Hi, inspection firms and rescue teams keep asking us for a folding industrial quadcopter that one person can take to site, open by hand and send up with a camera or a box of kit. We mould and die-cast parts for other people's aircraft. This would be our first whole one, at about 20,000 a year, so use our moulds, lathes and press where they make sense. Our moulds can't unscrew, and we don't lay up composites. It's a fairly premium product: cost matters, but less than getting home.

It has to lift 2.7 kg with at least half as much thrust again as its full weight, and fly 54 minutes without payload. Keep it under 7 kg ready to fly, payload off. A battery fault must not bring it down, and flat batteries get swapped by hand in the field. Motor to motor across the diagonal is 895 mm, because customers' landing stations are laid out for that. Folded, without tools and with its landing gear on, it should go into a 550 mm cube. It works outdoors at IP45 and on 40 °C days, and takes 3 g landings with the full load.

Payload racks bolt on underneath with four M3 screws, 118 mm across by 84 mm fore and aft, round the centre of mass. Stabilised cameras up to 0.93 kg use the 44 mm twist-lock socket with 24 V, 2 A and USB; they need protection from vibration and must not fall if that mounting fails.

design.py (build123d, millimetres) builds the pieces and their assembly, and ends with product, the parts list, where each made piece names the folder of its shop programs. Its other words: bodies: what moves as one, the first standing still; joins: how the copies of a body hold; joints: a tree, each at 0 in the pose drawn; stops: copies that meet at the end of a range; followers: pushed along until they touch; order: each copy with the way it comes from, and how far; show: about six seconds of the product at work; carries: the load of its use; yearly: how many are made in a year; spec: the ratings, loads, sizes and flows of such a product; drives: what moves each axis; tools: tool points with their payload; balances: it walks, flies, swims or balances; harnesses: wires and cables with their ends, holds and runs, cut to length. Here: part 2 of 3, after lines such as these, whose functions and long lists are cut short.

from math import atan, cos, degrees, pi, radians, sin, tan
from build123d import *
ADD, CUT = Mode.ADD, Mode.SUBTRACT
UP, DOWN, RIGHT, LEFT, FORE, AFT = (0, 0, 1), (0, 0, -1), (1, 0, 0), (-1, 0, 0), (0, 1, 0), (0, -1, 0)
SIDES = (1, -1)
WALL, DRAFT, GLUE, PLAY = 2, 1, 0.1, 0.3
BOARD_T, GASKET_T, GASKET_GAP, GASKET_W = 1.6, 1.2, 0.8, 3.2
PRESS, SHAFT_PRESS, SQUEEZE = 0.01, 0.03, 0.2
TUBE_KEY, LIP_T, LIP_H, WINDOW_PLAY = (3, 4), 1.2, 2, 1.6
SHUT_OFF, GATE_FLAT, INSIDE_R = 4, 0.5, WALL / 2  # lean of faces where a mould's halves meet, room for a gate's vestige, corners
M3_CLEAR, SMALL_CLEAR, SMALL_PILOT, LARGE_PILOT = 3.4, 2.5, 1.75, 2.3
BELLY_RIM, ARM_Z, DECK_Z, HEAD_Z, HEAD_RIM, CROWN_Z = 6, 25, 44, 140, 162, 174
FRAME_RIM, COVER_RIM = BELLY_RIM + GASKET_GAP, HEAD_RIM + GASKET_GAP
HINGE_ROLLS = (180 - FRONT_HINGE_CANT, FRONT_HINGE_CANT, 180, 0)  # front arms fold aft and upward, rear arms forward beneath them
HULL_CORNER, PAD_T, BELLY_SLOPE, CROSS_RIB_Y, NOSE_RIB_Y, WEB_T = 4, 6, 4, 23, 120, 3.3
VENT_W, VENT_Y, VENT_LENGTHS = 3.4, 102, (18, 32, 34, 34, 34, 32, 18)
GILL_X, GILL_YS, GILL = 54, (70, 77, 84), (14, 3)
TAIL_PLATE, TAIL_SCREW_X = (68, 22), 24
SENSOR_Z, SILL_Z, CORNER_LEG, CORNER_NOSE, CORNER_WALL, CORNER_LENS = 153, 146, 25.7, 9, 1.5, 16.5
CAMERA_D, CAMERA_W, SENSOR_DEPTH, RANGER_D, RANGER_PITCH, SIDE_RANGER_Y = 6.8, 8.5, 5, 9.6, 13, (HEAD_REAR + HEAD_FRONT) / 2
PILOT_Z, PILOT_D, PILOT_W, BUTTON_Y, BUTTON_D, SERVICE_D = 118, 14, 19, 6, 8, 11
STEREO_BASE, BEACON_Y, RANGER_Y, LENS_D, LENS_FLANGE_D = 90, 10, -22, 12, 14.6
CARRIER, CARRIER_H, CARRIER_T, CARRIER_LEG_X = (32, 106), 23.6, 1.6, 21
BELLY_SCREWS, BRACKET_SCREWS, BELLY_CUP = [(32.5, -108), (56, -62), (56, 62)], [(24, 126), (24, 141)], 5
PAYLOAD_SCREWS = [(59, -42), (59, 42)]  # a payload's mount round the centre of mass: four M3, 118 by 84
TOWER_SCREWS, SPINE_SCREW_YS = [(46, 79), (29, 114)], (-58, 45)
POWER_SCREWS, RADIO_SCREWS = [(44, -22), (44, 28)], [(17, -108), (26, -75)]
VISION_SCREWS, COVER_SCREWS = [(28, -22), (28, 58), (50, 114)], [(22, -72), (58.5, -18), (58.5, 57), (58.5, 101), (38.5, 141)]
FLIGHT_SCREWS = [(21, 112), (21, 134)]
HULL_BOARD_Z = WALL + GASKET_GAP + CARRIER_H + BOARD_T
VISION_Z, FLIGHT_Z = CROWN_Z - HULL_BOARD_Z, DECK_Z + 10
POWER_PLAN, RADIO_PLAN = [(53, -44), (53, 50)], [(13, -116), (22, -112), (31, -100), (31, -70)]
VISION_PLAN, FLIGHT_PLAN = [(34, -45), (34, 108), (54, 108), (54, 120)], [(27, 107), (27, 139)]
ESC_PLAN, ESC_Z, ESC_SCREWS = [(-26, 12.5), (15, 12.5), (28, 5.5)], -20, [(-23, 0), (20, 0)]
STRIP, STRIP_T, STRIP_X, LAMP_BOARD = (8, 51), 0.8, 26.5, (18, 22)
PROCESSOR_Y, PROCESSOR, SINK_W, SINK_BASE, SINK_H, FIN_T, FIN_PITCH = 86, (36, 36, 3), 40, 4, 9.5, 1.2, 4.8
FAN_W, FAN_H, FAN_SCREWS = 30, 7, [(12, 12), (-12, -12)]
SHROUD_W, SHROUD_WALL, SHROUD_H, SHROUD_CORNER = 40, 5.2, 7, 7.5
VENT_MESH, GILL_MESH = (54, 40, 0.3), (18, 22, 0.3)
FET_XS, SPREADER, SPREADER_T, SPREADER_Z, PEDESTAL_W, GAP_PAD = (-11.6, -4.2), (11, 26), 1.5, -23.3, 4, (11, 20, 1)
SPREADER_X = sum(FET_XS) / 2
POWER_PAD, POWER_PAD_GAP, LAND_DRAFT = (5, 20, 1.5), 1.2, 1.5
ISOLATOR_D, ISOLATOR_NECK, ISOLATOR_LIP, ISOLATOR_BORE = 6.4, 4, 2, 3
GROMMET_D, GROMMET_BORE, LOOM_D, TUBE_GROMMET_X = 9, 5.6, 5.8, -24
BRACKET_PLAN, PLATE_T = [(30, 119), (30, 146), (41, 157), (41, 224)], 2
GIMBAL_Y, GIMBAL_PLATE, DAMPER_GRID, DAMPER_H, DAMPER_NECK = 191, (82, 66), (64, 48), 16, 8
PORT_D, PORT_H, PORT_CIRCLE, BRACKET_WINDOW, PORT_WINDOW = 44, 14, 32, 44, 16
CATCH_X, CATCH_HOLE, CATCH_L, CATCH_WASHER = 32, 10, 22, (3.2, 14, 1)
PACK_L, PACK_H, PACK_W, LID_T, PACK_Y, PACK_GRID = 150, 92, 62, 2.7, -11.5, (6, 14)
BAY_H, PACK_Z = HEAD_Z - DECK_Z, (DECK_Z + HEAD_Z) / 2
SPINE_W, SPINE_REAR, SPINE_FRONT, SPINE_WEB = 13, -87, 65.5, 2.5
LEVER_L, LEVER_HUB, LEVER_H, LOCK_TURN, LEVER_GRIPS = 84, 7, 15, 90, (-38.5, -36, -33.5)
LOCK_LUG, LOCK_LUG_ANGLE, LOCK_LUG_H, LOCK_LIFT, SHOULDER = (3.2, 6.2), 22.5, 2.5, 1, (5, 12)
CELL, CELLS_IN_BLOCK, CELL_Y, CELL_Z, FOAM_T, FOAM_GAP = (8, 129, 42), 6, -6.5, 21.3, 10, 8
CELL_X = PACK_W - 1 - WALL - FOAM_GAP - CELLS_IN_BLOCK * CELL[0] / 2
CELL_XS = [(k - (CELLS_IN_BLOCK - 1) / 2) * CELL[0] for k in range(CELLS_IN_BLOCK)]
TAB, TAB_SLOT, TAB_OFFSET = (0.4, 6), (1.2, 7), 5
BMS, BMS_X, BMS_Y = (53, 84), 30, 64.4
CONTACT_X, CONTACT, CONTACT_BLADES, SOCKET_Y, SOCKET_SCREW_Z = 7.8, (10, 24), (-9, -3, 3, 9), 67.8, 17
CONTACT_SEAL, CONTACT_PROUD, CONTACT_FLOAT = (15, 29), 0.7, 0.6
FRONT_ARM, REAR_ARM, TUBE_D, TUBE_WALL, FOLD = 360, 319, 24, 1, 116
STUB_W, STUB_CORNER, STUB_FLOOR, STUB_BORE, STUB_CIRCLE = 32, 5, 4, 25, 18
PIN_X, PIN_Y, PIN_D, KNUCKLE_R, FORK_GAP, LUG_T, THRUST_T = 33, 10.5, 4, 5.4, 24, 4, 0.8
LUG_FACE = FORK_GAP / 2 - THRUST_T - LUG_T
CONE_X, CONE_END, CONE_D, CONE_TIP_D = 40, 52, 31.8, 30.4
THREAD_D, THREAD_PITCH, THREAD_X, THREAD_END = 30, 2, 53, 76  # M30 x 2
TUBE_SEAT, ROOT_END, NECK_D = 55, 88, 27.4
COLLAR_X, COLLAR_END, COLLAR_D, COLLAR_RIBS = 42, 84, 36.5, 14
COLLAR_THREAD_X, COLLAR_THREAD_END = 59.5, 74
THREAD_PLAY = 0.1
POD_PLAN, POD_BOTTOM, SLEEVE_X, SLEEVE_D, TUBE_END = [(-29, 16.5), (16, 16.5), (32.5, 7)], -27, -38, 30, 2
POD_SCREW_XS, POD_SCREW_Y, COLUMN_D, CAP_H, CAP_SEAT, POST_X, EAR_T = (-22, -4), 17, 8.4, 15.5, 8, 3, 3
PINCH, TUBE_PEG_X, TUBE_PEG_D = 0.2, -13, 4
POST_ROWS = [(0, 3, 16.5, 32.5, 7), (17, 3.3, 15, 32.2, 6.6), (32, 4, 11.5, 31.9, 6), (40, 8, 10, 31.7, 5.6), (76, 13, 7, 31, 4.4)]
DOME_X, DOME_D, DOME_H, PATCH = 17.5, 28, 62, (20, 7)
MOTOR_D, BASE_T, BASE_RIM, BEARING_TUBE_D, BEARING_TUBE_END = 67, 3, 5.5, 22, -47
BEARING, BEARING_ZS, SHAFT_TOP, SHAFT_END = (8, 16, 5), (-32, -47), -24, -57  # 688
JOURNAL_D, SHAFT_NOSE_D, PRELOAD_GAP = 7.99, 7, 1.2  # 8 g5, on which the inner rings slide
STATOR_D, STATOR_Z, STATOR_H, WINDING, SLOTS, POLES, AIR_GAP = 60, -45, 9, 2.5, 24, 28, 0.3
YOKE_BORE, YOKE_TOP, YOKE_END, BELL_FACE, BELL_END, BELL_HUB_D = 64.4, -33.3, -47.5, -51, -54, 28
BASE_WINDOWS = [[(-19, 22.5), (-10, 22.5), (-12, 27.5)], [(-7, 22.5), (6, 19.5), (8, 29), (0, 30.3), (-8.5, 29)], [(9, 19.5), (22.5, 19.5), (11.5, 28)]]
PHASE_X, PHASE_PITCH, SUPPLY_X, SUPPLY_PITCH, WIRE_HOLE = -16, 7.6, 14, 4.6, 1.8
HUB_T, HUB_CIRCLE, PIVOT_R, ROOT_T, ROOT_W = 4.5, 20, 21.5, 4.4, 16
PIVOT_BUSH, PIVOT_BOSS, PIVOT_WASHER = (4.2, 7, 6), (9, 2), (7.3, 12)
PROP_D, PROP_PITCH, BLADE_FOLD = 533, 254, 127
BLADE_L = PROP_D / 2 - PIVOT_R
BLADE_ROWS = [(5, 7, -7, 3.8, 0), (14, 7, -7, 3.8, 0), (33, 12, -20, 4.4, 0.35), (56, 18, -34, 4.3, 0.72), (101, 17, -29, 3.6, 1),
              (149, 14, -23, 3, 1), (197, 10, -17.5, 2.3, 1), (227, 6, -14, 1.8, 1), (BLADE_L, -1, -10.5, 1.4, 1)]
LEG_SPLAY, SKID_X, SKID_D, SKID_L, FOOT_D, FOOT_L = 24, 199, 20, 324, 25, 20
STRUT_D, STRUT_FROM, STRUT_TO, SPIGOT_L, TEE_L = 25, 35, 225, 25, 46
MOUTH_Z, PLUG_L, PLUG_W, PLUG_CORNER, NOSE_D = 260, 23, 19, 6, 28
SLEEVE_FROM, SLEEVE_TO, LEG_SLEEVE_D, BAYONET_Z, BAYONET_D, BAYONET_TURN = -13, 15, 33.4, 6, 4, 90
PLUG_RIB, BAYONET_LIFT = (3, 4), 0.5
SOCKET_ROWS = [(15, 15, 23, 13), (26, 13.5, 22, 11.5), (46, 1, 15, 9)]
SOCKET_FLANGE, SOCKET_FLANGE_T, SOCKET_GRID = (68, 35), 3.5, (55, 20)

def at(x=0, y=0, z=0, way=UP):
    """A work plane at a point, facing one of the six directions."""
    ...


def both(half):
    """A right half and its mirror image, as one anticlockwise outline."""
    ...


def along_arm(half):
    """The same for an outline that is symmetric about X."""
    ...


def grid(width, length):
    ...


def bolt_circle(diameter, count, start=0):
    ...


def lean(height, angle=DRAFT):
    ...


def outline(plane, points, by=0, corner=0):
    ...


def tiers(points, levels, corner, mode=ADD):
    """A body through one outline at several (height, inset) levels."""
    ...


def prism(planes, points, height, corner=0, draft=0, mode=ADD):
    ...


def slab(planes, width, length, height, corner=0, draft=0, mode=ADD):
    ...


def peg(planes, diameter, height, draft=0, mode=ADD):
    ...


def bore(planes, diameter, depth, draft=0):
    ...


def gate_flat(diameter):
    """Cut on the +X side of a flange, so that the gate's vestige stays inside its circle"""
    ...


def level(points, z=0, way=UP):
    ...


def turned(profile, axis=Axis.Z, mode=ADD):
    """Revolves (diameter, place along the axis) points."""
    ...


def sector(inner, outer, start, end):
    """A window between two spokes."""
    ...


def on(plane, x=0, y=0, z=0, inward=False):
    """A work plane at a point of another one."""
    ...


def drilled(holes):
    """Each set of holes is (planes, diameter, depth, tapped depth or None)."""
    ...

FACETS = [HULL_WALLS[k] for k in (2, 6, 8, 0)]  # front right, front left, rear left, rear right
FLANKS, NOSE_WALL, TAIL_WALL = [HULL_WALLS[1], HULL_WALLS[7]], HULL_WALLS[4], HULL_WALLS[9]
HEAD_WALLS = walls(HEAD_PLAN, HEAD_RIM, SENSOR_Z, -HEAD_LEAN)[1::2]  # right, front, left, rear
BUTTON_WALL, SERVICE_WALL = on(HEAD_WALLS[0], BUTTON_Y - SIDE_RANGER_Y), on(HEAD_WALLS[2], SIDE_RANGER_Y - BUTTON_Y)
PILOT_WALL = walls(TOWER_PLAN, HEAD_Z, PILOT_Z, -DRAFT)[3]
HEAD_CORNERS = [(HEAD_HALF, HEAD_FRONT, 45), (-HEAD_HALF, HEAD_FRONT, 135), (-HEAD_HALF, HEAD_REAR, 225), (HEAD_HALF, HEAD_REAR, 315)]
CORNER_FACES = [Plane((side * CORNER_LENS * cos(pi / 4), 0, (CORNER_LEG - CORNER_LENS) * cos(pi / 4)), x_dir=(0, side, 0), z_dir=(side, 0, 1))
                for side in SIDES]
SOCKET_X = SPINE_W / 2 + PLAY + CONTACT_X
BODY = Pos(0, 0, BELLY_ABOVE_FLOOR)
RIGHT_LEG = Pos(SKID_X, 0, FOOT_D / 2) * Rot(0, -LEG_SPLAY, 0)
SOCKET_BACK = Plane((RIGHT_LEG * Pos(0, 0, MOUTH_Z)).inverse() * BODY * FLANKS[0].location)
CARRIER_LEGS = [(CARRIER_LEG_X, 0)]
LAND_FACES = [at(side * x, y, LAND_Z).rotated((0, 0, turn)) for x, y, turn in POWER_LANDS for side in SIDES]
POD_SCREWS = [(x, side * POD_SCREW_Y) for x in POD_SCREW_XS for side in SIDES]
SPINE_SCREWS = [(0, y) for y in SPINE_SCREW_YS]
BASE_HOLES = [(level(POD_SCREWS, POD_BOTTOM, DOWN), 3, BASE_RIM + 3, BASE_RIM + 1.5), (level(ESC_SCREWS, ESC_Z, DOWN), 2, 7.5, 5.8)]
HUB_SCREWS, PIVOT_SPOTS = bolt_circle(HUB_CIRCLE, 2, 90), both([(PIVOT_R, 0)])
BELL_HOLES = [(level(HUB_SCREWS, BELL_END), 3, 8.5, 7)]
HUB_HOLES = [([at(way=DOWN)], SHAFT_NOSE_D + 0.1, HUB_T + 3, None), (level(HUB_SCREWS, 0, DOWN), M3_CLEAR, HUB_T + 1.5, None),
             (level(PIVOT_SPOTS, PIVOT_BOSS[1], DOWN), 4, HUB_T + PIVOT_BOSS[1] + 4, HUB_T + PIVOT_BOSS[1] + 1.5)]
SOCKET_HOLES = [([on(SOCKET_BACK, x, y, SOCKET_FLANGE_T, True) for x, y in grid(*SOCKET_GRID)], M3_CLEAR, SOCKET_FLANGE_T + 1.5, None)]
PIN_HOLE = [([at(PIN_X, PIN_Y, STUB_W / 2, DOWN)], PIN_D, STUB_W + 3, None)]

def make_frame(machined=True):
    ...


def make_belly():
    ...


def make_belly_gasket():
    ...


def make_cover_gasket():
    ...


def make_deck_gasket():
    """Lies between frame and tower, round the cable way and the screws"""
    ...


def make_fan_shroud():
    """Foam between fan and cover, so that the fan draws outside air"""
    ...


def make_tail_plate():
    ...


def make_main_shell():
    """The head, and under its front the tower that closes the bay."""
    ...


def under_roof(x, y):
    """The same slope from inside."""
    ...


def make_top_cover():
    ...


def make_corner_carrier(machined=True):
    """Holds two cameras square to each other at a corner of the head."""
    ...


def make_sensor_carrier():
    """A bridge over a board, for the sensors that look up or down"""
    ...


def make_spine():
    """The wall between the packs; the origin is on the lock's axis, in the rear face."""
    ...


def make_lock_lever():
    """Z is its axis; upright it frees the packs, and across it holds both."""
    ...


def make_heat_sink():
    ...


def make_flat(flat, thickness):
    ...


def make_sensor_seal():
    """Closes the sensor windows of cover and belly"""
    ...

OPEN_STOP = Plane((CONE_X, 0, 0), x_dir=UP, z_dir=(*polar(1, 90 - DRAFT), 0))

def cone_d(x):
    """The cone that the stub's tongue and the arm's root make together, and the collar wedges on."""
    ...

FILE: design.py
def tube_keys(plane, diameter, wall):
    """Two keys that enter the slot across a tube's end and set its roll"""
    slab([on(plane, side * (diameter - wall) / 2) for side in SIDES], wall, TUBE_KEY[0] - 0.05, TUBE_KEY[1] - 1, draft=0.5)


def make_arm_root(machined=True):
    """Two lugs for the pin, a half cone, the collar's thread and the tube's socket. The thread is cut, as no mould here unscrews"""
    lug_z = LUG_FACE + LUG_T / 2
    relief, crest = THREAD_D - 1.3 * THREAD_PITCH, THREAD_D - THREAD_PLAY
    with BuildPart() as root:
        for side in SIDES:
            slab(at(PIN_X - KNUCKLE_R, PIN_Y, side * lug_z, RIGHT), 2 * KNUCKLE_R - 0.1, LUG_T - 0.1, CONE_END - PIN_X + KNUCKLE_R, draft=-0.5)
        with BuildSketch() as knuckle:
            with Locations((PIN_X, PIN_Y)):
                Rectangle(20, 20, align=(Align.MAX, Align.CENTER))
                Circle(KNUCKLE_R - 0.02, mode=CUT)
        extrude(knuckle.sketch, STUB_W, both=True, mode=CUT)
        turned([(CONE_D - 2, CONE_X), (50, CONE_X), (50, ROOT_END), (CONE_D - 2, ROOT_END)], Axis.X, mode=CUT)
        turned([(STUB_BORE, CONE_X), (CONE_D, CONE_X), (CONE_TIP_D, CONE_END), (STUB_BORE - 0.5, CONE_END)], Axis.X)
        split(bisect_by=OPEN_STOP, keep=Keep.TOP)
        turned([(0, CONE_END), (CONE_TIP_D, CONE_END), (crest + 0.02, THREAD_END), (NECK_D, THREAD_END), (NECK_D - 0.3, ROOT_END), (0, ROOT_END)], Axis.X)
        # a flat keeps the gate's vestige off the collar, and runs out along the pull
        slab(at(CONE_END, -CONE_TIP_D / 2, way=RIGHT), 2 * GATE_FLAT, NECK_D, THREAD_END - CONE_END, draft=-0.5, mode=CUT)
        bore(at(TUBE_SEAT, way=RIGHT), TUBE_D + GLUE, ROOT_END - TUBE_SEAT, -0.5)
        bore(at(CONE_END, way=RIGHT), 16.5, TUBE_SEAT - CONE_END, -10)
        tube_keys(at(TUBE_SEAT, way=RIGHT), TUBE_D + 1, 2)
        if machined:
            turned([(40, THREAD_X), (crest, THREAD_X), (crest, THREAD_END - 1.2), (relief + 0.2, THREAD_END), (40, THREAD_END)], Axis.X, mode=CUT)
            drilled(PIN_HOLE)
    return root.part


def make_collar(machined=True):
    """Screws inboard along the arm's root until its mouth wedges on the stub's tongue."""
    shoulder, lip = COLLAR_END - 7, COLLAR_END - 2.5
    minor = THREAD_D - THREAD_PITCH
    if machined:
        inside = [(NECK_D + 0.6, COLLAR_END), (NECK_D + 0.6, lip - 2), (THREAD_D + 0.4, lip - 2), (THREAD_D + 0.4, COLLAR_THREAD_END),
                  (THREAD_D, COLLAR_THREAD_END), (THREAD_D, COLLAR_THREAD_X)]
    else:
        inside = [(minor - 0.9, COLLAR_END), (minor - 0.4, COLLAR_THREAD_X)]
    with BuildPart() as collar:
        turned([(cone_d(COLLAR_X) + 1, COLLAR_X), (COLLAR_D + 0.5, COLLAR_X), (COLLAR_D - 0.5, shoulder), (31, COLLAR_END), *inside,
                (CONE_TIP_D + 0.15, COLLAR_THREAD_X), (cone_d(CONE_END - 3), CONE_END - 3), (cone_d(COLLAR_X + 0.7), COLLAR_X + 0.7)], Axis.X)
        slab([on(at(COLLAR_X, way=RIGHT).rotated((360 * k / COLLAR_RIBS, 0, 0)), COLLAR_D / 2) for k in range(COLLAR_RIBS)],
             3, 4.6, shoulder - COLLAR_X - 1, 0.9, 0.7)
    return collar.part


PIN_HEAD, PIN_THREAD, PIN_L, DISC_SPRING = (7, 1.5), 9, STUB_W + 7, (4.2, 10, 0.56)


def make_hinge_pin():
    """Its nut draws ears, washers, lugs and spacer together through a disc spring: 380 N give 0.8 N m of friction, which keeps the arm folded."""
    shank = PIN_D - 0.05
    with BuildPart() as pin:
        turned([(0, PIN_HEAD[1]), (PIN_HEAD[0] - 1, PIN_HEAD[1]), (PIN_HEAD[0], PIN_HEAD[1] - 0.5), (PIN_HEAD[0], 0), (shank, 0),
                (shank, PIN_THREAD - PIN_L), (PIN_D, PIN_THREAD - PIN_L), (PIN_D, 0.4 - PIN_L), (PIN_D - 0.8, -PIN_L), (0, -PIN_L)])
    return pin.part


LIGHT, POD_DECK = (9, 9), 2.5
TROUGH_END = at(TUBE_END, 0, -POD_DECK, RIGHT).rotated((0, SHUT_OFF, 0))


def tube_peg(way):
    """Enters the tube's cross hole: it sets the motor upright and keeps it on the arm"""
    peg(at(TUBE_PEG_X, 0, -way[2] * (TUBE_D / 2 + 0.5), way), TUBE_PEG_D - 0.03, 2.2, 0.5)


def make_pod():
    """The lower half of the tube clamp, hollow from below for the speed controller."""
    plan, depth = along_arm(POD_PLAN), -POD_BOTTOM
    with BuildPart() as trough:
        peg(at(TUBE_END, way=LEFT), TUBE_D + 4.4, 50)
        slab(at(TUBE_END - 25, 0, -7), 50, 50, 7)
        split(bisect_by=TROUGH_END, keep=Keep.BOTTOM)
    with BuildPart() as room:
        tiers(plan, [(POD_BOTTOM, 2), (-POD_DECK, 2.3)], 4)
        add(trough.part, mode=CUT)
    with BuildPart() as pod:
        peg(at(SLEEVE_X, way=RIGHT), SLEEVE_D, 11)
        split(bisect_by=Plane.XY, keep=Keep.BOTTOM)
        tiers(plan, [(POD_BOTTOM, lean(depth, 0.7)), (0, 0)], 4)
        add(room.part, mode=CUT)
        for x, y in POD_SCREWS:
            peg(at(x, y, way=DOWN), COLUMN_D, depth, 0.7)
            bore(at(x, y, way=DOWN), M3_CLEAR, depth, -0.5)
        bore(at(TUBE_END, way=LEFT), TUBE_D, 50)
        tube_peg(UP)
        # wire window, aerial tab and the notch for the light
        prism(at(z=-POD_DECK), along_arm([(TUBE_END - 1, 9.5), (16, 9.5), (STRIP_X - 2, 5.5)]), POD_DECK, mode=CUT)
        slab(at(STRIP_X + 1), 2, 6, 8, draft=0.5)
        slab(at(POD_PLAN[2][0], 0, POD_BOTTOM), 8, LIGHT[0] + 0.3, LIGHT[1], draft=DRAFT, mode=CUT)
    return pod.part


def make_pod_cap():
    """It stands clear of the pod, so that the screws pinch the tube."""
    rear, half = POD_PLAN[0]
    end = POST_X
    with BuildPart() as cap:
        peg(at(SLEEVE_X, way=RIGHT), SLEEVE_D, 11)
        split(bisect_by=Plane.XY, keep=Keep.TOP)
        loft([outline(at(z=z), along_arm([(rear + lean(z), y), (end - lean(z), y)]), 0, 1.5) for z, y in ((0, half), (7, 15.2), (CAP_H, 8))], ruled=True)
        slab(at((rear + end) / 2, 0, CAP_H, DOWN), 24, 11, 1, 2, 10, CUT)
        for x, y in POD_SCREWS:
            peg(at(x, y), COLUMN_D, CAP_SEAT + 3.5, 0.6)
            bore(at(x, y, CAP_SEAT), 5.9, CAP_H, -DRAFT)
            bore(at(x, y), M3_CLEAR, CAP_SEAT, -0.5)
        bore(at(POST_X + 1, way=LEFT), TUBE_D, 50)
        tube_peg(DOWN)
        split(bisect_by=at(z=PINCH), keep=Keep.TOP)
        slab(at(POD_SCREW_XS[1] + 5), 20, 50, EAR_T + PINCH, mode=CUT)  # room for the aerial housing's ears
    return cap.part


def post_section(z, rear, half, tip, tip_half, by=0):
    return outline(at(z=z), along_arm([(rear, half), (rear + 0.44 * (tip - rear), half), (tip, tip_half)]), by, 4)


def post_body(wall, mode=ADD):
    *lower, top = POST_ROWS
    loft([*[post_section(*row, wall) for row in lower], post_section(top[0] - wall, *top[1:], wall)], ruled=True, mode=mode)


def dome_body(wall, mode=ADD):
    loft([post_section(*POST_ROWS[0], wall), post_section(POST_ROWS[1][0] - wall, *POST_ROWS[1][1:], wall)], ruled=True, mode=mode)
    with BuildPart(mode=Mode.PRIVATE) as dome:
        peg(at(DOME_X), DOME_D + 0.6 - 2 * wall, DOME_H - wall, 0.7)
        fillet(dome.edges().sort_by(Axis.Z)[-1], 3.4 - wall)
    add(dome.part, mode=mode)


def make_aerial_housing(body):
    with BuildPart() as housing:
        body(0)
        # ears under the pod's outer screws, and the arch for the wires
        for side in SIDES:
            x = POD_SCREW_XS[1]
            peg(at(x, side * POD_SCREW_Y), COLUMN_D, EAR_T)
            slab(at(x + 6, side * 14.4), 12, 4.2, EAR_T)
            bore(at(x, side * POD_SCREW_Y), M3_CLEAR, EAR_T)
        body(1.6, CUT)
        slab(at(POST_X + 1), 9, 18, 10, draft=6, mode=CUT)
    return housing.part


def make_aerial_post():
    return make_aerial_housing(post_body)


PATCH_Z = DOME_H - 1.6 - PATCH[1]


def make_satellite_dome():
    with BuildPart() as dome:
        add(make_aerial_housing(dome_body))
        # four ribs centre the satellite aerial, which is bonded under the crown
        slab([on(at(DOME_X, 0, PATCH_Z + PATCH[1], DOWN).rotated((0, 0, 45 + 90 * k)), (PATCH[0] + GLUE) / 2 + 1.3) for k in range(4)], 2.6, 1.3, 4, draft=DRAFT)
    return dome.part


def make_arm_light():
    """A clear window in the pod's tip"""
    with BuildPart() as light:
        slab(at(), *LIGHT, 2.4, draft=DRAFT)
        chamfer(light.faces().sort_by(Axis.Z)[-1].edges(), 0.4)
    return light.part


TURNING_STOCK = 0.4


def base_windows(mode=CUT):
    """Cooling windows beside the pod, and the slot for the phase leads."""
    for side in SIDES:
        for window in BASE_WINDOWS:
            prism(at(z=POD_BOTTOM - BASE_T), [(x, side * y) for x, y in window][::side], BASE_T, 1, -4, mode)
    slab(at(PHASE_X, 0, POD_BOTTOM - BASE_T), 5, 2 * PHASE_PITCH + 6, BASE_T, 2, -4, mode)


def make_motor_base(machined=True):
    """Carries the stator on its tube, and two 688 bearings in it."""
    top, under, rim, seat = POD_BOTTOM, POD_BOTTOM - BASE_T, POD_BOTTOM - BASE_RIM, STATOR_Z + STATOR_H
    stock, taper = (0, 0) if machined else (2 * TURNING_STOCK, 0.7)
    upper, lower = BEARING_ZS[0], BEARING_ZS[1] + BEARING[2]
    seat_d, tube_d = BEARING[1] - PRESS - stock, BEARING_TUBE_D - 0.04 + stock
    with BuildPart() as base:
        turned([(seat_d, top), (MOTOR_D, top), (MOTOR_D - 0.15, rim), (MOTOR_D - 4, rim), (MOTOR_D - 4.4, under), (BEARING_TUBE_D + 4, under),
                (BEARING_TUBE_D + 3.2, seat), (tube_d + taper, seat), (tube_d, BEARING_TUBE_END), (seat_d, BEARING_TUBE_END), (seat_d - taper, lower),
                (13.8, lower), (13, upper), (seat_d - taper, upper)])
        base_windows()
        for x, y in POD_SCREWS:
            peg(at(x, y, under, DOWN), 7.4, BASE_RIM - BASE_T, 4)
        for x, y in ESC_SCREWS:
            peg(at(x, y, top), 5.4, ESC_Z - top, 4)
        slab([at(SPREADER_X, side * (SPREADER[1] - PEDESTAL_W) / 2, top) for side in SIDES], SPREADER[0] - 1, PEDESTAL_W, SPREADER_Z - top, 1, 4)
        if machined:
            for z, way in ((top, DOWN), (BEARING_TUBE_END, UP)):
                bore(at(z=z, way=way), BEARING[1] + 0.6, 0.4, 45)
            drilled(BASE_HOLES)
    return base.part


def make_bell(machined=True):
    """Its hub carries the lift into the lower bearing's inner ring."""
    stock, taper = (0, 0) if machined else (2 * TURNING_STOCK, 0.7)
    inner, spigot, seat_d = BELL_FACE + 2.5, YOKE_BORE - 0.04 + stock, SHAFT_NOSE_D - SHAFT_PRESS - stock
    face = BEARING_ZS[1] + stock / 2
    with BuildPart() as bell:
        turned([(seat_d - taper, face), (10.4 - stock / 2, face), (12, inner), (60.6, inner), (61, YOKE_END + 2), (spigot, YOKE_END + 2),
                (spigot + taper / 4, YOKE_END), (MOTOR_D, YOKE_END), (MOTOR_D - 0.2, BELL_FACE + 1.5), (MOTOR_D - 3, BELL_FACE), (BELL_HUB_D + 1, BELL_FACE),
                (BELL_HUB_D, BELL_END), (seat_d, BELL_END)])
        prism([at(z=BELL_FACE).rotated((0, 0, 60 * k)) for k in range(6)], sector(18, 29, 8, 52), 2.5, 2, 4, CUT)
        if machined:
            drilled(BELL_HOLES)
    return bell.part


CLIP_Z, CLIP_GROOVE = BEARING_ZS[0] + BEARING[2] + PRELOAD_GAP, (6, 0.8)


def make_motor_shaft():
    """It is pressed into the bell up to its shoulder."""
    d, top, nose = JOURNAL_D, CLIP_Z + 0.7, SHAFT_NOSE_D
    with BuildPart() as shaft:
        turned([(0, SHAFT_TOP), (d - 0.8, SHAFT_TOP), (d, SHAFT_TOP - 0.4), (d, top), (CLIP_GROOVE[0], top), (CLIP_GROOVE[0], top - CLIP_GROOVE[1]),
                (d, top - CLIP_GROOVE[1]), (d, BEARING_ZS[1]), (nose, BEARING_ZS[1]), (nose, SHAFT_END + 0.4), (nose - 0.8, SHAFT_END), (0, SHAFT_END)])
    return shaft.part


def make_propeller_hub(machined=True):
    with BuildPart() as hub:
        prism(at(way=DOWN), both([(6, -15), (PIVOT_R + 7, -6), (PIVOT_R + 7, 6), (6, 15)]), HUB_T, 5, 3)
        for side in SIDES:
            slab(at(side * 11.5, way=DOWN), 7, 11, HUB_T, 2.5, -5, CUT)
        peg(level(PIVOT_SPOTS), *PIVOT_BOSS, 5)
        if machined:
            drilled(HUB_HOLES)
    return hub.part


def blade_station(span):
    """Leading edge, trailing edge, thickness and slope of the chord, on smooth curves through the rows."""
    rates = [[(v - u) / (b[0] - a[0]) for u, v in zip(a, b)] for a, b in zip(BLADE_ROWS, BLADE_ROWS[1:])]
    slopes = [rates[0], *[[2 * p * q / (p + q) if p * q > 0 else 0 for p, q in zip(a, b)] for a, b in zip(rates, rates[1:])], rates[-1]]
    k = next(k for k, row in enumerate(BLADE_ROWS[1:]) if span <= row[0])
    step = BLADE_ROWS[k + 1][0] - BLADE_ROWS[k][0]
    t = (span - BLADE_ROWS[k][0]) / step
    _, lead, trail, thick, share = [a + (b - a) * t * t * (3 - 2 * t) + step * t * (1 - t) * (p * (1 - t) - q * t)
                                    for a, b, p, q in zip(BLADE_ROWS[k], BLADE_ROWS[k + 1], slopes[k], slopes[k + 1])]
    return lead, trail, thick, tan(share * atan(PROP_PITCH / (2 * pi * (span + PIVOT_R))))


BLADE_STEP, BLADE_LAND = 8, 0.9
AEROFOIL = [(0, 0), (0.08, 0.55), (0.3, 1), (0.65, 0.7), (1, 0)]  # share of the chord, share of the thickness
BLADE_SPANS = range(BLADE_ROWS[0][0], int(BLADE_L) + 1, BLADE_STEP)


def blade_section(span):
    lead, trail, thick, slope = blade_station(span)
    camber = 0.5 + 0.3 * min(slope / 0.14, 1)
    upper, lower = [[((y := lead + (trail - lead) * u), y * slope + side * (BLADE_LAND / 2 + share * (thick - BLADE_LAND) * t))
                     for u, t in AEROFOIL] for side, share in ((1, camber), (-1, 1 - camber))]
    with BuildSketch(at(span, way=RIGHT)) as section:
        with BuildLine():
            Spline(*upper)
            Line(upper[-1], lower[-1])
            Spline(*reversed(lower))
            Line(lower[0], upper[0])
        make_face()
    return section.sketch


def make_blade_ccw():
    with BuildPart() as blade:
        loft([blade_section(span) for span in BLADE_SPANS])
        peg(at(z=-ROOT_T / 2), ROOT_W, ROOT_T)
        prism(at(z=-ROOT_T / 2), along_arm([(0, ROOT_W / 2), (8, ROOT_W / 2), (12, ROOT_W / 2 - 0.5)]), ROOT_T)
        bore(at(z=-ROOT_T / 2), PIVOT_BUSH[1] + 0.2, ROOT_T)
    return blade.part


def make_blade_cw():
    with BuildPart() as blade:
        mirror(make_blade_ccw(), Plane.XZ)
    return blade.part


# ---------------------------------------------------------------- legs

def socket_section(z, out, base, tip):
    """Square to the leg and standing on the flank: its height, its reach beyond the leg's axis, its half widths."""
    foot = -(1 + SOCKET_BACK.to_local_coords(Vector(0, 0, z)).Z) / SOCKET_BACK.z_dir.X
    return outline(at(z=z), along_arm([(foot, base), (out - tip / 2, tip), (out, tip / 2)]), 0, 2)


def socket_shoulder(mode=CUT):
    turned([(0, -60), (140, -60), (140, SLEEVE_TO + 5), (NOSE_D - 4, SLEEVE_TO + PLAY), (0, SLEEVE_TO + PLAY)], mode=mode)


def socket_pocket(mode=CUT):
    loft([outline(at(-16, way=RIGHT), both([(18, PLUG_L + 3), (13, 42)]), 0, 2), outline(at(-2, way=RIGHT), both([(11.5, PLUG_L + 3.3), (7, 41.5)]), 0, 2),
          outline(at(9, way=RIGHT), both([(6, PLUG_L + 3.6), (5.5, PLUG_L + 6)]), 0, 0.8)], ruled=True, mode=mode)
    for side in SIDES:
        loft([outline(at(-19, side * 15.7, 21.2, RIGHT), grid(9, 6.4), 0, 1), outline(at(0, side * 12.4, 21, RIGHT), grid(1.6, 5.4), 0, 0.6)],
             ruled=True, mode=mode)
    slab(at(-19, 0, 21.2, RIGHT), 19, 6.4, 7.2, 1, DRAFT, mode)


def make_leg_socket(machined=True):
    """The origin is in its mouth."""
    length, height = SOCKET_FLANGE
    with BuildPart() as socket:
        loft([socket_section(*row) for row in SOCKET_ROWS], ruled=True)
        split(bisect_by=SOCKET_BACK, keep=Keep.TOP)
        socket_shoulder()
        loft([outline(SOCKET_BACK, grid(length, height), 0, 5), outline(on(SOCKET_BACK, z=SOCKET_FLANGE_T), grid(length - 0.15, height - 2.7), 0, 5)], ruled=True)
        peg(at(), NOSE_D, SLEEVE_TO + 1)
        # pockets, square seat with the groove for the plug's rib, and bayonet pegs
        socket_pocket()
        slab(at(), PLUG_W + 0.2, PLUG_W + 0.2, PLUG_L + 0.5, PLUG_CORNER + 0.1, 0.7, CUT)
        slab(at(PLUG_W / 2), PLUG_RIB[0] + 0.4, PLUG_RIB[1] + 0.4, PLUG_L + 0.5, 0.6, 0.7, CUT)
        peg([at(0, side * (NOSE_D / 2 - 1), BAYONET_Z, (0, side, 0)) for side in SIDES], BAYONET_D, 3.4)
        if machined:
            drilled(SOCKET_HOLES)
    return socket.part


def make_leg_plug():
    """The origin is in the socket's mouth."""
    seat, spigot = STRUT_TO - MOUTH_Z, STRUT_D - 2 * TUBE_WALL - GLUE
    with BuildPart() as plug:
        turned([(0, 0), (NOSE_D, 0), (NOSE_D - 0.1, -3), (STRUT_D, -3), (STRUT_D - 0.6, seat), (spigot, seat),
                (spigot - 0.65, seat - SPIGOT_L + 0.5), (spigot - 1.3, seat - SPIGOT_L), (0, seat - SPIGOT_L)])
        gate_flat(NOSE_D)
        slab(at(), PLUG_W, PLUG_W, PLUG_L, PLUG_CORNER, 0.7)
        chamfer(plug.faces().sort_by(Axis.Z)[-1].edges(), 0.8)
        slab(at(PLUG_W / 2), *PLUG_RIB, PLUG_L - 1, 0.8, 0.7)  # it goes in one way only
        tube_keys(at(z=seat, way=DOWN), STRUT_D - 0.8, 1.5)
        bore(at(z=seat - SPIGOT_L), 19.2, SPIGOT_L - seat - 3, 0.7)
        slab(at(z=-3), PLUG_W - 5, PLUG_W - 5, PLUG_L + 0.5, PLUG_CORNER - 2, 0.7, CUT)
    return plug.part


SLEEVE_LEDGE, SLEEVE_RING_T, POCKET_X = -5, 2, -9.7


def bayonet_slot(side, mode=CUT):
    """Cut square to Y: an entry from the top edge, a quarter turn round, and behind a ramp the pocket in which the peg rests."""
    peg_x = [r * sin(radians(BAYONET_TURN / 2)) for r in (NOSE_D / 2, NOSE_D / 2 + 2.4)]
    reach = BAYONET_D / 2 * cos(radians(BAYONET_TURN / 2))
    near, far = peg_x[0] - reach - PLAY, peg_x[1] + reach + 0.02
    low, high = BAYONET_Z - BAYONET_D / 2 - PLAY, BAYONET_Z + BAYONET_D / 2 + 0.02
    crest, floor = high - BAYONET_LIFT, low - BAYONET_LIFT
    points = [(-far, floor), (far, floor), (far, SLEEVE_TO), (near, SLEEVE_TO), (near, high), (0, crest), (POCKET_X + 0.7, crest), (POCKET_X, high), (-far, high)]
    prism(Plane((0, side * 4, 0), x_dir=(-side, 0, 0), z_dir=(0, side, 0)), points, 50, mode=mode)


def make_leg_sleeve():
    """A bayonet on the socket's pegs; its ledge draws the plug home through a wave spring."""
    with BuildPart() as sleeve:
        turned([(NOSE_D + 0.7, SLEEVE_TO), (LEG_SLEEVE_D, SLEEVE_TO), (LEG_SLEEVE_D - 0.7, SLEEVE_FROM + 2), (LEG_SLEEVE_D - 2.5, SLEEVE_FROM),
                (NOSE_D, SLEEVE_FROM), (NOSE_D - 0.2, SLEEVE_LEDGE - 2.5), (STRUT_D + 0.6, SLEEVE_LEDGE - 2.5), (STRUT_D + 0.55, SLEEVE_LEDGE),
                (NOSE_D + PLAY, SLEEVE_LEDGE)])
        for angle in (-15, 0, 15, 165, 180, 195):
            slab(on(at(z=SLEEVE_TO, way=DOWN).rotated((0, 0, angle)), LEG_SLEEVE_D / 2), 2.4, 2.6, SLEEVE_TO - SLEEVE_FROM - 3, 0.8, 0.6)
        for side in SIDES:
            bayonet_slot(side)
    return sleeve.part


def make_tee():
    spigot, top = STRUT_D - 2 * TUBE_WALL - GLUE, STRUT_FROM + SPIGOT_L
    with BuildPart() as tee:
        peg(at(0, -TEE_L / 2, way=FORE), SKID_D + 4.4, TEE_L)
        chamfer(tee.edges().filter_by(GeomType.CIRCLE), 0.8)
        turned([(0, 0), (SKID_D + 3, 0), (STRUT_D + 1, 16), (STRUT_D + 0.6, STRUT_FROM), (spigot, STRUT_FROM), (spigot, top - 0.6), (spigot - 1.2, top), (0, top)])
        tube_keys(at(z=STRUT_FROM), STRUT_D - 0.8, 1.5)
        bore(at(z=top, way=DOWN), 19, top - SKID_D / 2 - 2, 0.5)
        for way in (FORE, AFT):
            bore(at(way=way), SKID_D + GLUE, TEE_L / 2, -0.5)
    return tee.part


def make_skid_cap():
    """The origin is on the skid's end."""
    with BuildPart() as cap:
        peg(at(z=3 - FOOT_L), FOOT_D, FOOT_L)
        fillet(cap.edges().sort_by(Axis.Z)[-1], 4)
        bore(at(way=DOWN), SKID_D - 0.5, FOOT_L)
        for z in (-12, -7):
            with Locations((0, 0, z)):
                Torus(FOOT_D / 2 + 0.2, 0.8, mode=CUT)
    return cap.part


# ---------------------------------------------------------------- boards: outline, corner radius, holes

POWER_FLAT = (both(POWER_PLAN), 2, [(x, y, 2.7) for x, y in both(POWER_SCREWS + CARRIER_LEGS)])
RADIO_FLAT = (both(RADIO_PLAN), 2, [(x, y, 2.7) for x, y in both(RADIO_SCREWS)])
VISION_FLAT = (both(VISION_PLAN), 2, [(x, y, 2.4) for x, y in both(VISION_SCREWS + CARRIER_LEGS)])

FLIGHT_FLAT = (both(FLIGHT_PLAN), 2, [(x, y, ISOLATOR_NECK) for x, y in both(FLIGHT_SCREWS)])
ESC_FLAT = (along_arm(ESC_PLAN), 2, [(x, y, 2.2) for x, y in ESC_SCREWS])
BMS_FLAT, STRIP_FLAT, LAMP_FLAT = (grid(*BMS), 1, []), (grid(*STRIP), 1, []), (grid(*LAMP_BOARD), 1, [])
BMS_PLANE = at(BMS_X, BMS_Y, way=FORE)


def on_pack_board(x, z):
    """A place in the pack, in its board's coordinates."""
    place = BMS_PLANE.to_local_coords(Vector(x, BMS_Y, z))
    return round(place.X, 2), round(place.Y, 2)


def make_power_board():
    return make_flat(POWER_FLAT, BOARD_T)


def make_radio_board():
    return make_flat(RADIO_FLAT, BOARD_T)


def make_vision_board():
    return make_flat(VISION_FLAT, BOARD_T)


def make_flight_controller():
    return make_flat(FLIGHT_FLAT, BOARD_T)


def make_speed_controller():
    plan, corner, holes = ESC_FLAT
    leads = [*[(PHASE_X, k * PHASE_PITCH) for k in (-1, 0, 1)], *[(SUPPLY_X, side * SUPPLY_PITCH / 2) for side in SIDES]]
    return make_flat((plan, corner, [*holes, *[(x, y, WIRE_HOLE) for x, y in leads]]), BOARD_T)


def make_pack_board():
    """The cells' tabs come through its slots, and are soldered on the open side."""
    with BuildPart() as board:
        add(make_flat(BMS_FLAT, BOARD_T))
        with BuildSketch():
            with Locations(*[on_pack_board(CELL_X + x, block * CELL_Z + end * TAB_OFFSET) for x in CELL_XS for block in SIDES for end in SIDES]):
                SlotOverall(*reversed(TAB_SLOT), rotation=90)
        extrude(amount=BOARD_T, mode=CUT)
    return board.part


def make_aerial_strip():
    return make_flat(STRIP_FLAT, STRIP_T)


def make_lamp_board():
    return make_flat(LAMP_FLAT, BOARD_T)


# ---------------------------------------------------------------- bought parts

def make_ring(bore_d, outside, length, way=UP):
    with BuildPart() as ring:
        peg(at(way=way), outside, length)
        bore(at(way=way), bore_d, length)
    return ring.part


def make_wave_spring(bore_d, outside, height, turns, strip=0.3):
    rise, width = (height - strip) / (turns - 1), (outside - bore_d) / 2
    with BuildPart() as spring:
        peg([at(z=k * rise) for k in range(turns)], outside, strip)
        slab([on(at(z=k * rise).rotated((0, 0, 60 * k + 120 * j)), (bore_d + width) / 2) for k in range(turns - 1) for j in range(3)], width - 0.2, strip, rise)
        bore(at(), bore_d, height)
    return spring.part


def make_tube(diameter, length):
    return make_ring(diameter - 2 * TUBE_WALL, diameter, length)


def tube_slot(plane):
    slab(plane, 2 * STRUT_D, *TUBE_KEY, mode=CUT)


def make_arm_tube(k):
    """Slotted for the root's keys, at the hinge's cant, and drilled for the pod's pegs"""
    with BuildPart() as tube:
        with Locations((TUBE_SEAT, 0, 0)):
            add(make_ring(TUBE_D - 2 * TUBE_WALL, TUBE_D, ARM_LENGTHS[k] + TUBE_END - TUBE_SEAT, RIGHT))
        tube_slot(at(TUBE_SEAT, way=RIGHT).rotated((HINGE_ROLLS[k], 0, 0)))
        bore(at(ARM_LENGTHS[k] + TUBE_PEG_X, 0, -TUBE_D), TUBE_PEG_D, 2 * TUBE_D)
    return tube.part


def make_strut():
    length = STRUT_TO - STRUT_FROM
    with BuildPart() as strut:
        add(make_tube(STRUT_D, length))
        tube_slot([at(), at(z=length, way=DOWN)])
    return strut.part


def make_nut(d, across, height):
    with BuildPart() as nut:
        prism(at(), bolt_circle(across / cos(pi / 6), 6), height)
        bore(at(), d, height)
    return nut.part


def hex_socket(top, across, depth):
    prism(at(z=top - depth), bolt_circle(across / cos(pi / 6), 6), depth, mode=CUT)


def make_cap_screw(d, length):
    head, key = {2: (3.8, 1.5), 2.5: (4.5, 2), 3: (5.5, 2.5)}[d]
    with BuildPart() as screw:
        turned([(0, d), (head - 0.4, d), (head, d - 0.2), (head, 0), (d, 0), (d, 0.3 - length), (d - 0.6, -length), (0, -length)])
        hex_socket(d, key, 0.55 * d)
    return screw.part


def make_button_screw(d, length):
    head, high, key = 1.9 * d, 0.55 * d, {3: 2, 4: 2.5}[d]
    with BuildPart() as screw:
        turned([(0, high), (0.5 * head, high), (0.9 * head, 0.4 * high), (head, 0.25), (head, 0), (d, 0), (d, 0.3 - length), (d - 0.6, -length), (0, -length)])
        hex_socket(high, key, d / 3)
    return screw.part


def make_tapping_screw(d, length):
    head, high = 1.9 * d, 0.83 * d
    with BuildPart() as screw:
        turned([(0, high), (0.66 * head, high), (head, 0.58 * high), (head, 0), (d, 0), (d, 0.8 * d - length), (0.2 * d, -length), (0, -length)])
        for size in ((d, 0.5), (0.5, d)):
            slab(at(z=high / 2), *size, high, mode=CUT)
    return screw.part


SHOULDER_THREAD = 4.4


def make_shoulder_screw():
    d, length = SHOULDER
    with BuildPart() as screw:
        turned([(0, 2.5), (8.4, 2.5), (9, 2.2), (9, 0), (d, 0), (d, -length), (4, -length), (4, -length - SHOULDER_THREAD), (0, -length - SHOULDER_THREAD)])
        hex_socket(2.5, 3, 1.8)
    return screw.part


def make_e_clip(groove, outside, thickness):
    with BuildPart() as clip:
        add(make_ring(groove, outside, thickness))
        slab(at(outside / 2), outside, 0.82 * groove, thickness, mode=CUT)
    return clip.part


def make_stator():
    with BuildPart() as stator:
        with BuildSketch(at(z=STATOR_Z)):
            Circle(STATOR_D / 2)
            with PolarLocations(STATOR_D / 2, SLOTS, 180 / SLOTS):
                Rectangle(20, 1.4, mode=CUT)
            Circle(BEARING_TUBE_D / 2, mode=CUT)
        extrude(amount=STATOR_H)
        with BuildSketch(at(z=STATOR_Z - WINDING)):
            with PolarLocations(24.5, SLOTS):
                Rectangle(8, 3.8)
        extrude(amount=STATOR_H + 2 * WINDING)
    return stator.part


def make_magnet_ring():
    with BuildPart() as ring:
        with BuildSketch(at(z=STATOR_Z)):
            with PolarLocations(STATOR_D / 2 + AIR_GAP, POLES):
                Rectangle(2.2, 5.4, align=(Align.MIN, Align.CENTER))
        extrude(amount=STATOR_H)
        turned([(YOKE_BORE, YOKE_END), (MOTOR_D, YOKE_END), (MOTOR_D, YOKE_TOP), (YOKE_BORE, YOKE_TOP)])
    return ring.part


def lens_barrel(x, diameter, length):
    peg(at(x), diameter, length)
    bore(at(x, 0, length, DOWN), diameter - 1.6, 0.6, 40)


def make_camera():
    with BuildPart() as camera:
        slab(at(way=DOWN), CAMERA_W, CAMERA_W, SENSOR_DEPTH)
        lens_barrel(0, CAMERA_D, 3.5)
    return camera.part


def make_range_finder():
    with BuildPart() as ranger:
        slab(at(way=DOWN), 2 * RANGER_PITCH, 12, SENSOR_DEPTH)
        for side in SIDES:
            lens_barrel(side * RANGER_PITCH / 2, RANGER_D, 3)
    return ranger.part


def make_pilot_camera():
    with BuildPart() as camera:
        slab(at(way=DOWN), PILOT_W, PILOT_W, 12, 2)
        lens_barrel(0, PILOT_D, 8)
    return camera.part


def panel_barrel(diameter):
    """Threaded, with a sealing flange outside the wall."""
    peg(at(z=-SENSOR_DEPTH), diameter, SENSOR_DEPTH + WALL)
    peg(at(z=WALL), diameter + 3, 1, 20)


def make_power_button():
    with BuildPart() as button:
        panel_barrel(BUTTON_D)
        peg(at(), BUTTON_D - 2, WALL + 1.6)
    return button.part


def make_service_socket():
    with BuildPart() as port:
        panel_barrel(SERVICE_D)
        slab(at(z=WALL + 1, way=DOWN), 8.34, 2.56, 6.2, 1.2, mode=CUT)  # USB Type-C receptacle
        slab(at(z=WALL - 1, way=DOWN), 6.7, 0.7, 5)
    return port.part


def make_block(width, length, height, corner=0):
    with BuildPart() as block:
        slab(at(), width, length, height, corner)
    return block.part


def make_patch_aerial():
    with BuildPart() as patch:
        peg(at(), *PATCH)
    return patch.part


def make_fan():
    with BuildPart() as fan:
        slab(at(), FAN_W, FAN_W, FAN_H, 2.5)
        for k in range(7):
            prism(at(), sector(7, 14, 360 * k / 7, 360 * k / 7 + 42), FAN_H, mode=CUT)
        for x, y in grid(24, 24):
            bore(at(x, y), 2.8, FAN_H)
    return fan.part


def make_isolator():
    with BuildPart() as isolator:
        turned([(ISOLATOR_BORE, -ISOLATOR_LIP), (ISOLATOR_D, -ISOLATOR_LIP), (ISOLATOR_D, 0), (ISOLATOR_NECK, 0), (ISOLATOR_NECK, BOARD_T),
                (ISOLATOR_D, BOARD_T), (ISOLATOR_D, BOARD_T + ISOLATOR_LIP), (ISOLATOR_BORE, BOARD_T + ISOLATOR_LIP)])
    return isolator.part


def make_grommet():
    with BuildPart() as grommet:
        turned([(GROMMET_BORE, -1.5), (GROMMET_D + 3, -1.5), (GROMMET_D + 3, 0), (GROMMET_D + 0.3, 0), (GROMMET_D + 0.3, PAD_T - 0.6),
                (GROMMET_D - 1, PAD_T), (GROMMET_BORE, PAD_T)])
    return grommet.part


def make_damper():
    half = [(15, 2.5), (10, DAMPER_H / 2 - 1.5), (12, DAMPER_H / 2 - 1.5), (12, DAMPER_H / 2), (DAMPER_NECK, DAMPER_H / 2),
            (DAMPER_NECK, DAMPER_H / 2 + PLATE_T), (11, DAMPER_H / 2 + PLATE_T), (9, DAMPER_H / 2 + PLATE_T + 2), (4, DAMPER_H / 2 + PLATE_T + 2)]
    with BuildPart() as damper:
        turned([*half, *[(d, -z) for d, z in reversed(half)]])
    return damper.part


def make_gimbal_port():
    with BuildPart() as port:
        turned([(0, 0), (PORT_D, 0), (PORT_D, 1 - PORT_H), (PORT_D - 2, -PORT_H), (PORT_D - 8, -PORT_H), (PORT_D - 8, -8), (0, -8)])
        for x, y in bolt_circle(PORT_CIRCLE, 3, 90):
            bore(at(x, y, way=DOWN), 3, 7)
        with Locations((0, 0, 1.5 - PORT_H)), PolarLocations(PORT_D / 2 - 4.5, 3):
            Box(3, 8, 2)
    return port.part


def make_cell_block():
    """Six pouch cells; each tab lies against the wall of its slot in the pack's board."""
    (thick, length, width), shift = CELL, (TAB_SLOT[0] - TAB[0]) / 2
    with BuildPart() as cells:
        for x in CELL_XS:
            slab(at(x, -length / 2, way=FORE), thick, width, length, 2)
            for side in SIDES:
                slab(at(x + shift, length / 2, side * TAB_OFFSET, FORE), *TAB, BMS_Y + BOARD_T + 1.5 - CELL_Y - length / 2)
    return cells.part


CONTACT_DEPTH, CONTACT_BLADE = PACK_L / 2 + CONTACT_PROUD - BMS_Y - BOARD_T, (6, 1)
SOCKET_FLANGE_DEPTH, SOCKET_TAIL = SOCKET_Y - PACK_Y - PACK_L / 2 - CONTACT_PROUD, 7


def make_pack_plug():
    """Its sprung contacts, which are not drawn, follow the blades across their funnelled slots: the rails carry the pack."""
    slot = [size + 2 * CONTACT_FLOAT for size in CONTACT_BLADE]
    with BuildPart() as plug:
        slab(at(way=FORE), *CONTACT, CONTACT_DEPTH, 1)
        for z in CONTACT_BLADES:
            slab(at(0, CONTACT_DEPTH, z, AFT), *slot, 7.5, mode=CUT)
            slab(at(0, CONTACT_DEPTH, z, AFT), slot[0] + 1, slot[1] + 1, 1, draft=30, mode=CUT)
    return plug.part


def make_pack_socket():
    with BuildPart() as socket:
        slab(at(way=AFT), CONTACT_SEAL[0], 41, SOCKET_FLANGE_DEPTH, 2)
        slab(at(way=AFT), CONTACT_SEAL[0], CONTACT_SEAL[1] + PLAY, GASKET_GAP, mode=CUT)
        slab(at(0, -GASKET_GAP, way=FORE), *CONTACT, SOCKET_TAIL + GASKET_GAP, 1)
        for z in CONTACT_BLADES:
            slab(at(0, -SOCKET_FLANGE_DEPTH, z, AFT), *CONTACT_BLADE, 6)
            slab(at(0, -SOCKET_FLANGE_DEPTH - 6, z, AFT), *CONTACT_BLADE, 1, draft=18)
        for side in SIDES:
            bore(at(0, 0, side * SOCKET_SCREW_Z, AFT), SMALL_CLEAR, SOCKET_FLANGE_DEPTH)
            bore(at(0, -WALL, side * SOCKET_SCREW_Z, AFT), 4.8, SOCKET_FLANGE_DEPTH)
    return socket.part


# ---------------------------------------------------------------- places

def seat(plane, x=0, y=0, z=0):
    """A place on one of the body's work planes."""
    return BODY * plane.location * Pos(x, y, z)


def each(frames, *places):
    return [frame * place for frame in frames for place in places]


def spots(points, z, turn=Rot()):
    return [Pos(x, y, z) * turn for x, y in points]


def copies(piece, places):
    return [place * piece for place in places]


OVER, ALONG_X = Rot(0, 180, 0), Rot(0, 90, 0)
ARM_NAMES = ("front right", "front left", "rear left", "rear right")
ARM_LENGTHS = (FRONT_ARM, FRONT_ARM, REAR_ARM, REAR_ARM)
SPINS = (1, -1, 1, -1)  # anticlockwise from above is positive
ROTOR_ANGLES = (-20, 100, -18, -35)  # of the blades, from the arm

ARMS = [BODY * Plane(facet.origin, x_dir=facet.z_dir, z_dir=facet.y_dir).location for facet in FACETS]
HINGES = [arm * Rot(roll, 0, 0) for arm, roll in zip(ARMS, HINGE_ROLLS)]
PINS = [hinge * Pos(PIN_X, PIN_Y) * Rot(180 * (roll > 90), 0, 0) for hinge, roll in zip(HINGES, HINGE_ROLLS)]
PODS = [arm * Pos(length, 0) for arm, length in zip(ARMS, ARM_LENGTHS)]
ROTORS = [pod * Rot(0, 0, angle) for pod, angle in zip(PODS, ROTOR_ANGLES)]
BLADE_PIVOTS = [Rot(0, 0, turn) * Pos(PIVOT_R, 0) for turn in (0, 180)]
PIVOTS = each(ROTORS, *BLADE_PIVOTS)
HUB_FACE = BELL_END - HUB_T
# Each blade turns on a steel bush that its screw clamps between hub and plate with 3 kN, so that both ends share its pull
CLAMP_FACE = HUB_FACE - PIVOT_BUSH[2] - PLATE_T
LEGS = [RIGHT_LEG, Rot(0, 0, 180) * RIGHT_LEG]
MOUTHS = each(LEGS, Pos(0, 0, MOUTH_Z))
BAYS = [BODY * Pos(0, 0, PACK_Z) * turn for turn in (Rot(), OVER)]
PACKS = each(BAYS, Pos(SPINE_W / 2 + PLAY, PACK_Y))
SOCKETS = each(BAYS, Pos(SOCKET_X, SOCKET_Y))
LOCK = seat(at(0, SPINE_REAR, PACK_Z, AFT))
HULL_BOARDS, VISION_BOARD, FLIGHT_BOARD = BODY * Pos(0, 0, HULL_BOARD_Z) * OVER, BODY * Pos(0, 0, VISION_Z), BODY * Pos(0, 0, FLIGHT_Z)
CARRIERS = each([VISION_BOARD, HULL_BOARDS], Pos(0, 0, BOARD_T))
SENSOR_SEATS = each(CARRIERS, Pos(0, 0, CARRIER_H - CARRIER_T))
CORNERS = [BODY * Pos(x, y, (SILL_Z + HEAD_RIM) / 2) * Rot(0, 0, angle) * at(-CORNER_LEG * cos(pi / 4), way=RIGHT).location for x, y, angle in HEAD_CORNERS]
CAMERAS = [*each(CORNERS, *[face.offset(-CORNER_WALL).location for face in CORNER_FACES]),
           *each(SENSOR_SEATS, *[Pos(0, side * STEREO_BASE / 2) for side in SIDES])]
RANGERS = [*[seat(wall, z=-WALL) for wall in HEAD_WALLS], *each(SENSOR_SEATS, Pos(0, RANGER_Y))]
LAMPS = each(SENSOR_SEATS, Pos(0, BEACON_Y, -BOARD_T))
GROMMETS = [seat(wall, z=-PAD_T) for wall in (*FACETS, NOSE_WALL)]
TUBE_GROMMETS = each(PODS, Pos(TUBE_GROMMET_X, 0) * ALONG_X)
PILOT, BUTTON, SERVICE = [seat(wall, z=-WALL) for wall in (PILOT_WALL, BUTTON_WALL, SERVICE_WALL)]
SINK = VISION_BOARD * Pos(0, PROCESSOR_Y, BOARD_T + PROCESSOR[2])
GIMBAL = BODY * Pos(0, GIMBAL_Y, -2 * PLATE_T - DAMPER_H)
STRIPS = each(PODS, Plane((STRIP_X, 0, STRIP[1] / 2), x_dir=AFT, z_dir=LEFT).location)
PATCHES = each(PODS[2:], Pos(DOME_X, 0, PATCH_Z))
CATCHES = each([BODY], *spots(both([(CATCH_X, GIMBAL_Y)]), 0))
STUB_BOLTS = each(HINGES, *[Pos(0, y, z) * ALONG_X for y, z in bolt_circle(STUB_CIRCLE, 4, 45)])

if __name__ == "__main__":
    m3x8, m25x8, small_screw, large_screw = make_cap_screw(3, 8), make_cap_screw(2.5, 8), make_tapping_screw(2.2, 8), make_tapping_screw(2.9, 9.5)
    assembly = Compound(children=[
        BODY * make_frame(),  # Frame-1
        BODY * make_belly(),  # Belly-1
        BODY * Pos(0, 0, BELLY_RIM) * make_belly_gasket(),  # Belly gasket-1
        BODY * Pos(0, 0, DECK_Z - SQUEEZE) * make_deck_gasket(),  # Deck gasket-1
        BODY * make_main_shell(),  # Main shell-1
        BODY * make_top_cover(),  # Top cover-1
        BODY * Pos(0, 0, COVER_RIM - GASKET_T) * make_cover_gasket(),  # Cover gasket-1
        seat(TAIL_WALL) * make_tail_plate(),  # Tail plate-1
        BODY * Pos(0, SPINE_REAR, PACK_Z) * make_spine(),  # Spine-1
        LOCK * make_lock_lever(),  # Lock lever-1
        LOCK * make_ring(4, 5, 6, DOWN),  # Lock insert-1
        LOCK * Pos(0, 0, LEVER_HUB) * make_wave_spring(5.3, 9, SHOULDER[1] - LEVER_HUB, 7),  # Lock wave washer-1
        LOCK * Pos(0, 0, SHOULDER[1]) * make_shoulder_screw(),  # Lock screw-1
        *copies(make_button_screw(3, 8), [seat(TAIL_WALL, side * TAIL_SCREW_X, z=2.5) for side in SIDES]),  # Tail screw
        *copies(m3x8, each([BODY], *spots(both(BELLY_SCREWS), BELLY_CUP - WALL, OVER))),  # Belly screw
        *copies(make_button_screw(3, 12), each([BODY], *spots(both(PAYLOAD_SCREWS), 0, OVER))),  # Payload screw
        *copies(large_screw, each([BODY], *spots(both(TOWER_SCREWS), DECK_Z - WALL, OVER))),  # Tower screw
        *copies(large_screw, each([BODY], *spots(SPINE_SCREWS, DECK_Z - WALL - 0.5, OVER), *spots(SPINE_SCREWS, HEAD_Z + WALL + 0.5))),  # Spine screw
        *copies(make_ring(3.2, 7, 0.5), each([BODY], *spots(SPINE_SCREWS, DECK_Z - WALL, OVER), *spots(SPINE_SCREWS, HEAD_Z + WALL))),  # Sealing washer
        *copies(make_tapping_screw(2.2, 10), each([BODY], *spots(both(COVER_SCREWS), HEAD_RIM + WALL + 0.4))),  # Cover screw
        *copies(make_ring(2.2, 4.5, 0.5), each([BODY], *spots(both(COVER_SCREWS), HEAD_RIM + WALL))),  # Cover screw seal
        *copies(make_grommet(), GROMMETS),  # Grommet

        HULL_BOARDS * make_power_board(),  # Power board-1
        *copies(make_block(*POWER_PAD), [seat(face) * OVER for face in LAND_FACES]),  # Power gap pad
        HULL_BOARDS * make_radio_board(),  # Radio board-1
        VISION_BOARD * make_vision_board(),  # Vision board-1
        FLIGHT_BOARD * make_flight_controller(),  # Flight controller-1
        *copies(m25x8, each([HULL_BOARDS], *spots(both(POWER_SCREWS + RADIO_SCREWS), BOARD_T), *spots(both(CARRIER_LEGS), BOARD_T + WALL))),  # Hull board screw
        *copies(make_tapping_screw(2.2, 6), each([VISION_BOARD], *spots(both(VISION_SCREWS), BOARD_T))),  # Vision board screw
        *copies(small_screw, each([VISION_BOARD], *spots(both(CARRIER_LEGS), BOARD_T + WALL))),  # Carrier screw
        *copies(make_isolator(), each([FLIGHT_BOARD], *spots(both(FLIGHT_SCREWS), 0))),  # Isolator
        *copies(make_ring(2.3, ISOLATOR_BORE, BOARD_T + 2 * ISOLATOR_LIP), each([FLIGHT_BOARD], *spots(both(FLIGHT_SCREWS), -ISOLATOR_LIP))),  # Isolator sleeve
        *copies(make_tapping_screw(2.2, 10), each([FLIGHT_BOARD], *spots(both(FLIGHT_SCREWS), BOARD_T + ISOLATOR_LIP))),  # Isolator screw
        SINK * Pos(0, 0, -PROCESSOR[2]) * make_block(*PROCESSOR),  # Vision processor-1
        SINK * make_heat_sink(),  # Heat sink-1
        SINK * Pos(0, 0, SINK_H) * make_fan(),  # Fan-1
        *copies(make_cap_screw(2.5, 16), each([SINK], *spots(FAN_SCREWS, SINK_H + FAN_H))),  # Fan screw
        BODY * Pos(0, PROCESSOR_Y, CROWN_Z - WALL + SQUEEZE - SHROUD_H) * make_fan_shroud(),  # Fan shroud-1
        seat(at(0, VENT_Y, CROWN_Z - WALL, DOWN)) * make_block(*VENT_MESH),  # Vent mesh-1
        *copies(make_block(*GILL_MESH), [seat(under_roof(side * GILL_X, GILL_YS[1])) for side in SIDES]),  # Gill mesh
        *copies(make_corner_carrier(), CORNERS),  # Corner carrier
        *copies(make_sensor_carrier(), CARRIERS),  # Sensor carrier
        *copies(make_sensor_seal(), each(CARRIERS, Pos(0, 0, CARRIER_H))),  # Sensor seal
        *copies(make_camera(), CAMERAS),  # Camera
        *copies(make_range_finder(), RANGERS),  # Range finder
        PILOT * make_pilot_camera(),  # Pilot camera-1
        BUTTON * make_power_button(),  # Power button-1
        SERVICE * make_service_socket(),  # Service socket-1
        BUTTON * OVER * make_nut(BUTTON_D, 10, 2),  # Button nut-1
        SERVICE * OVER * make_nut(SERVICE_D, 13, 2),  # Service nut-1
        *copies(make_lamp_board(), LAMPS),  # Lamp board
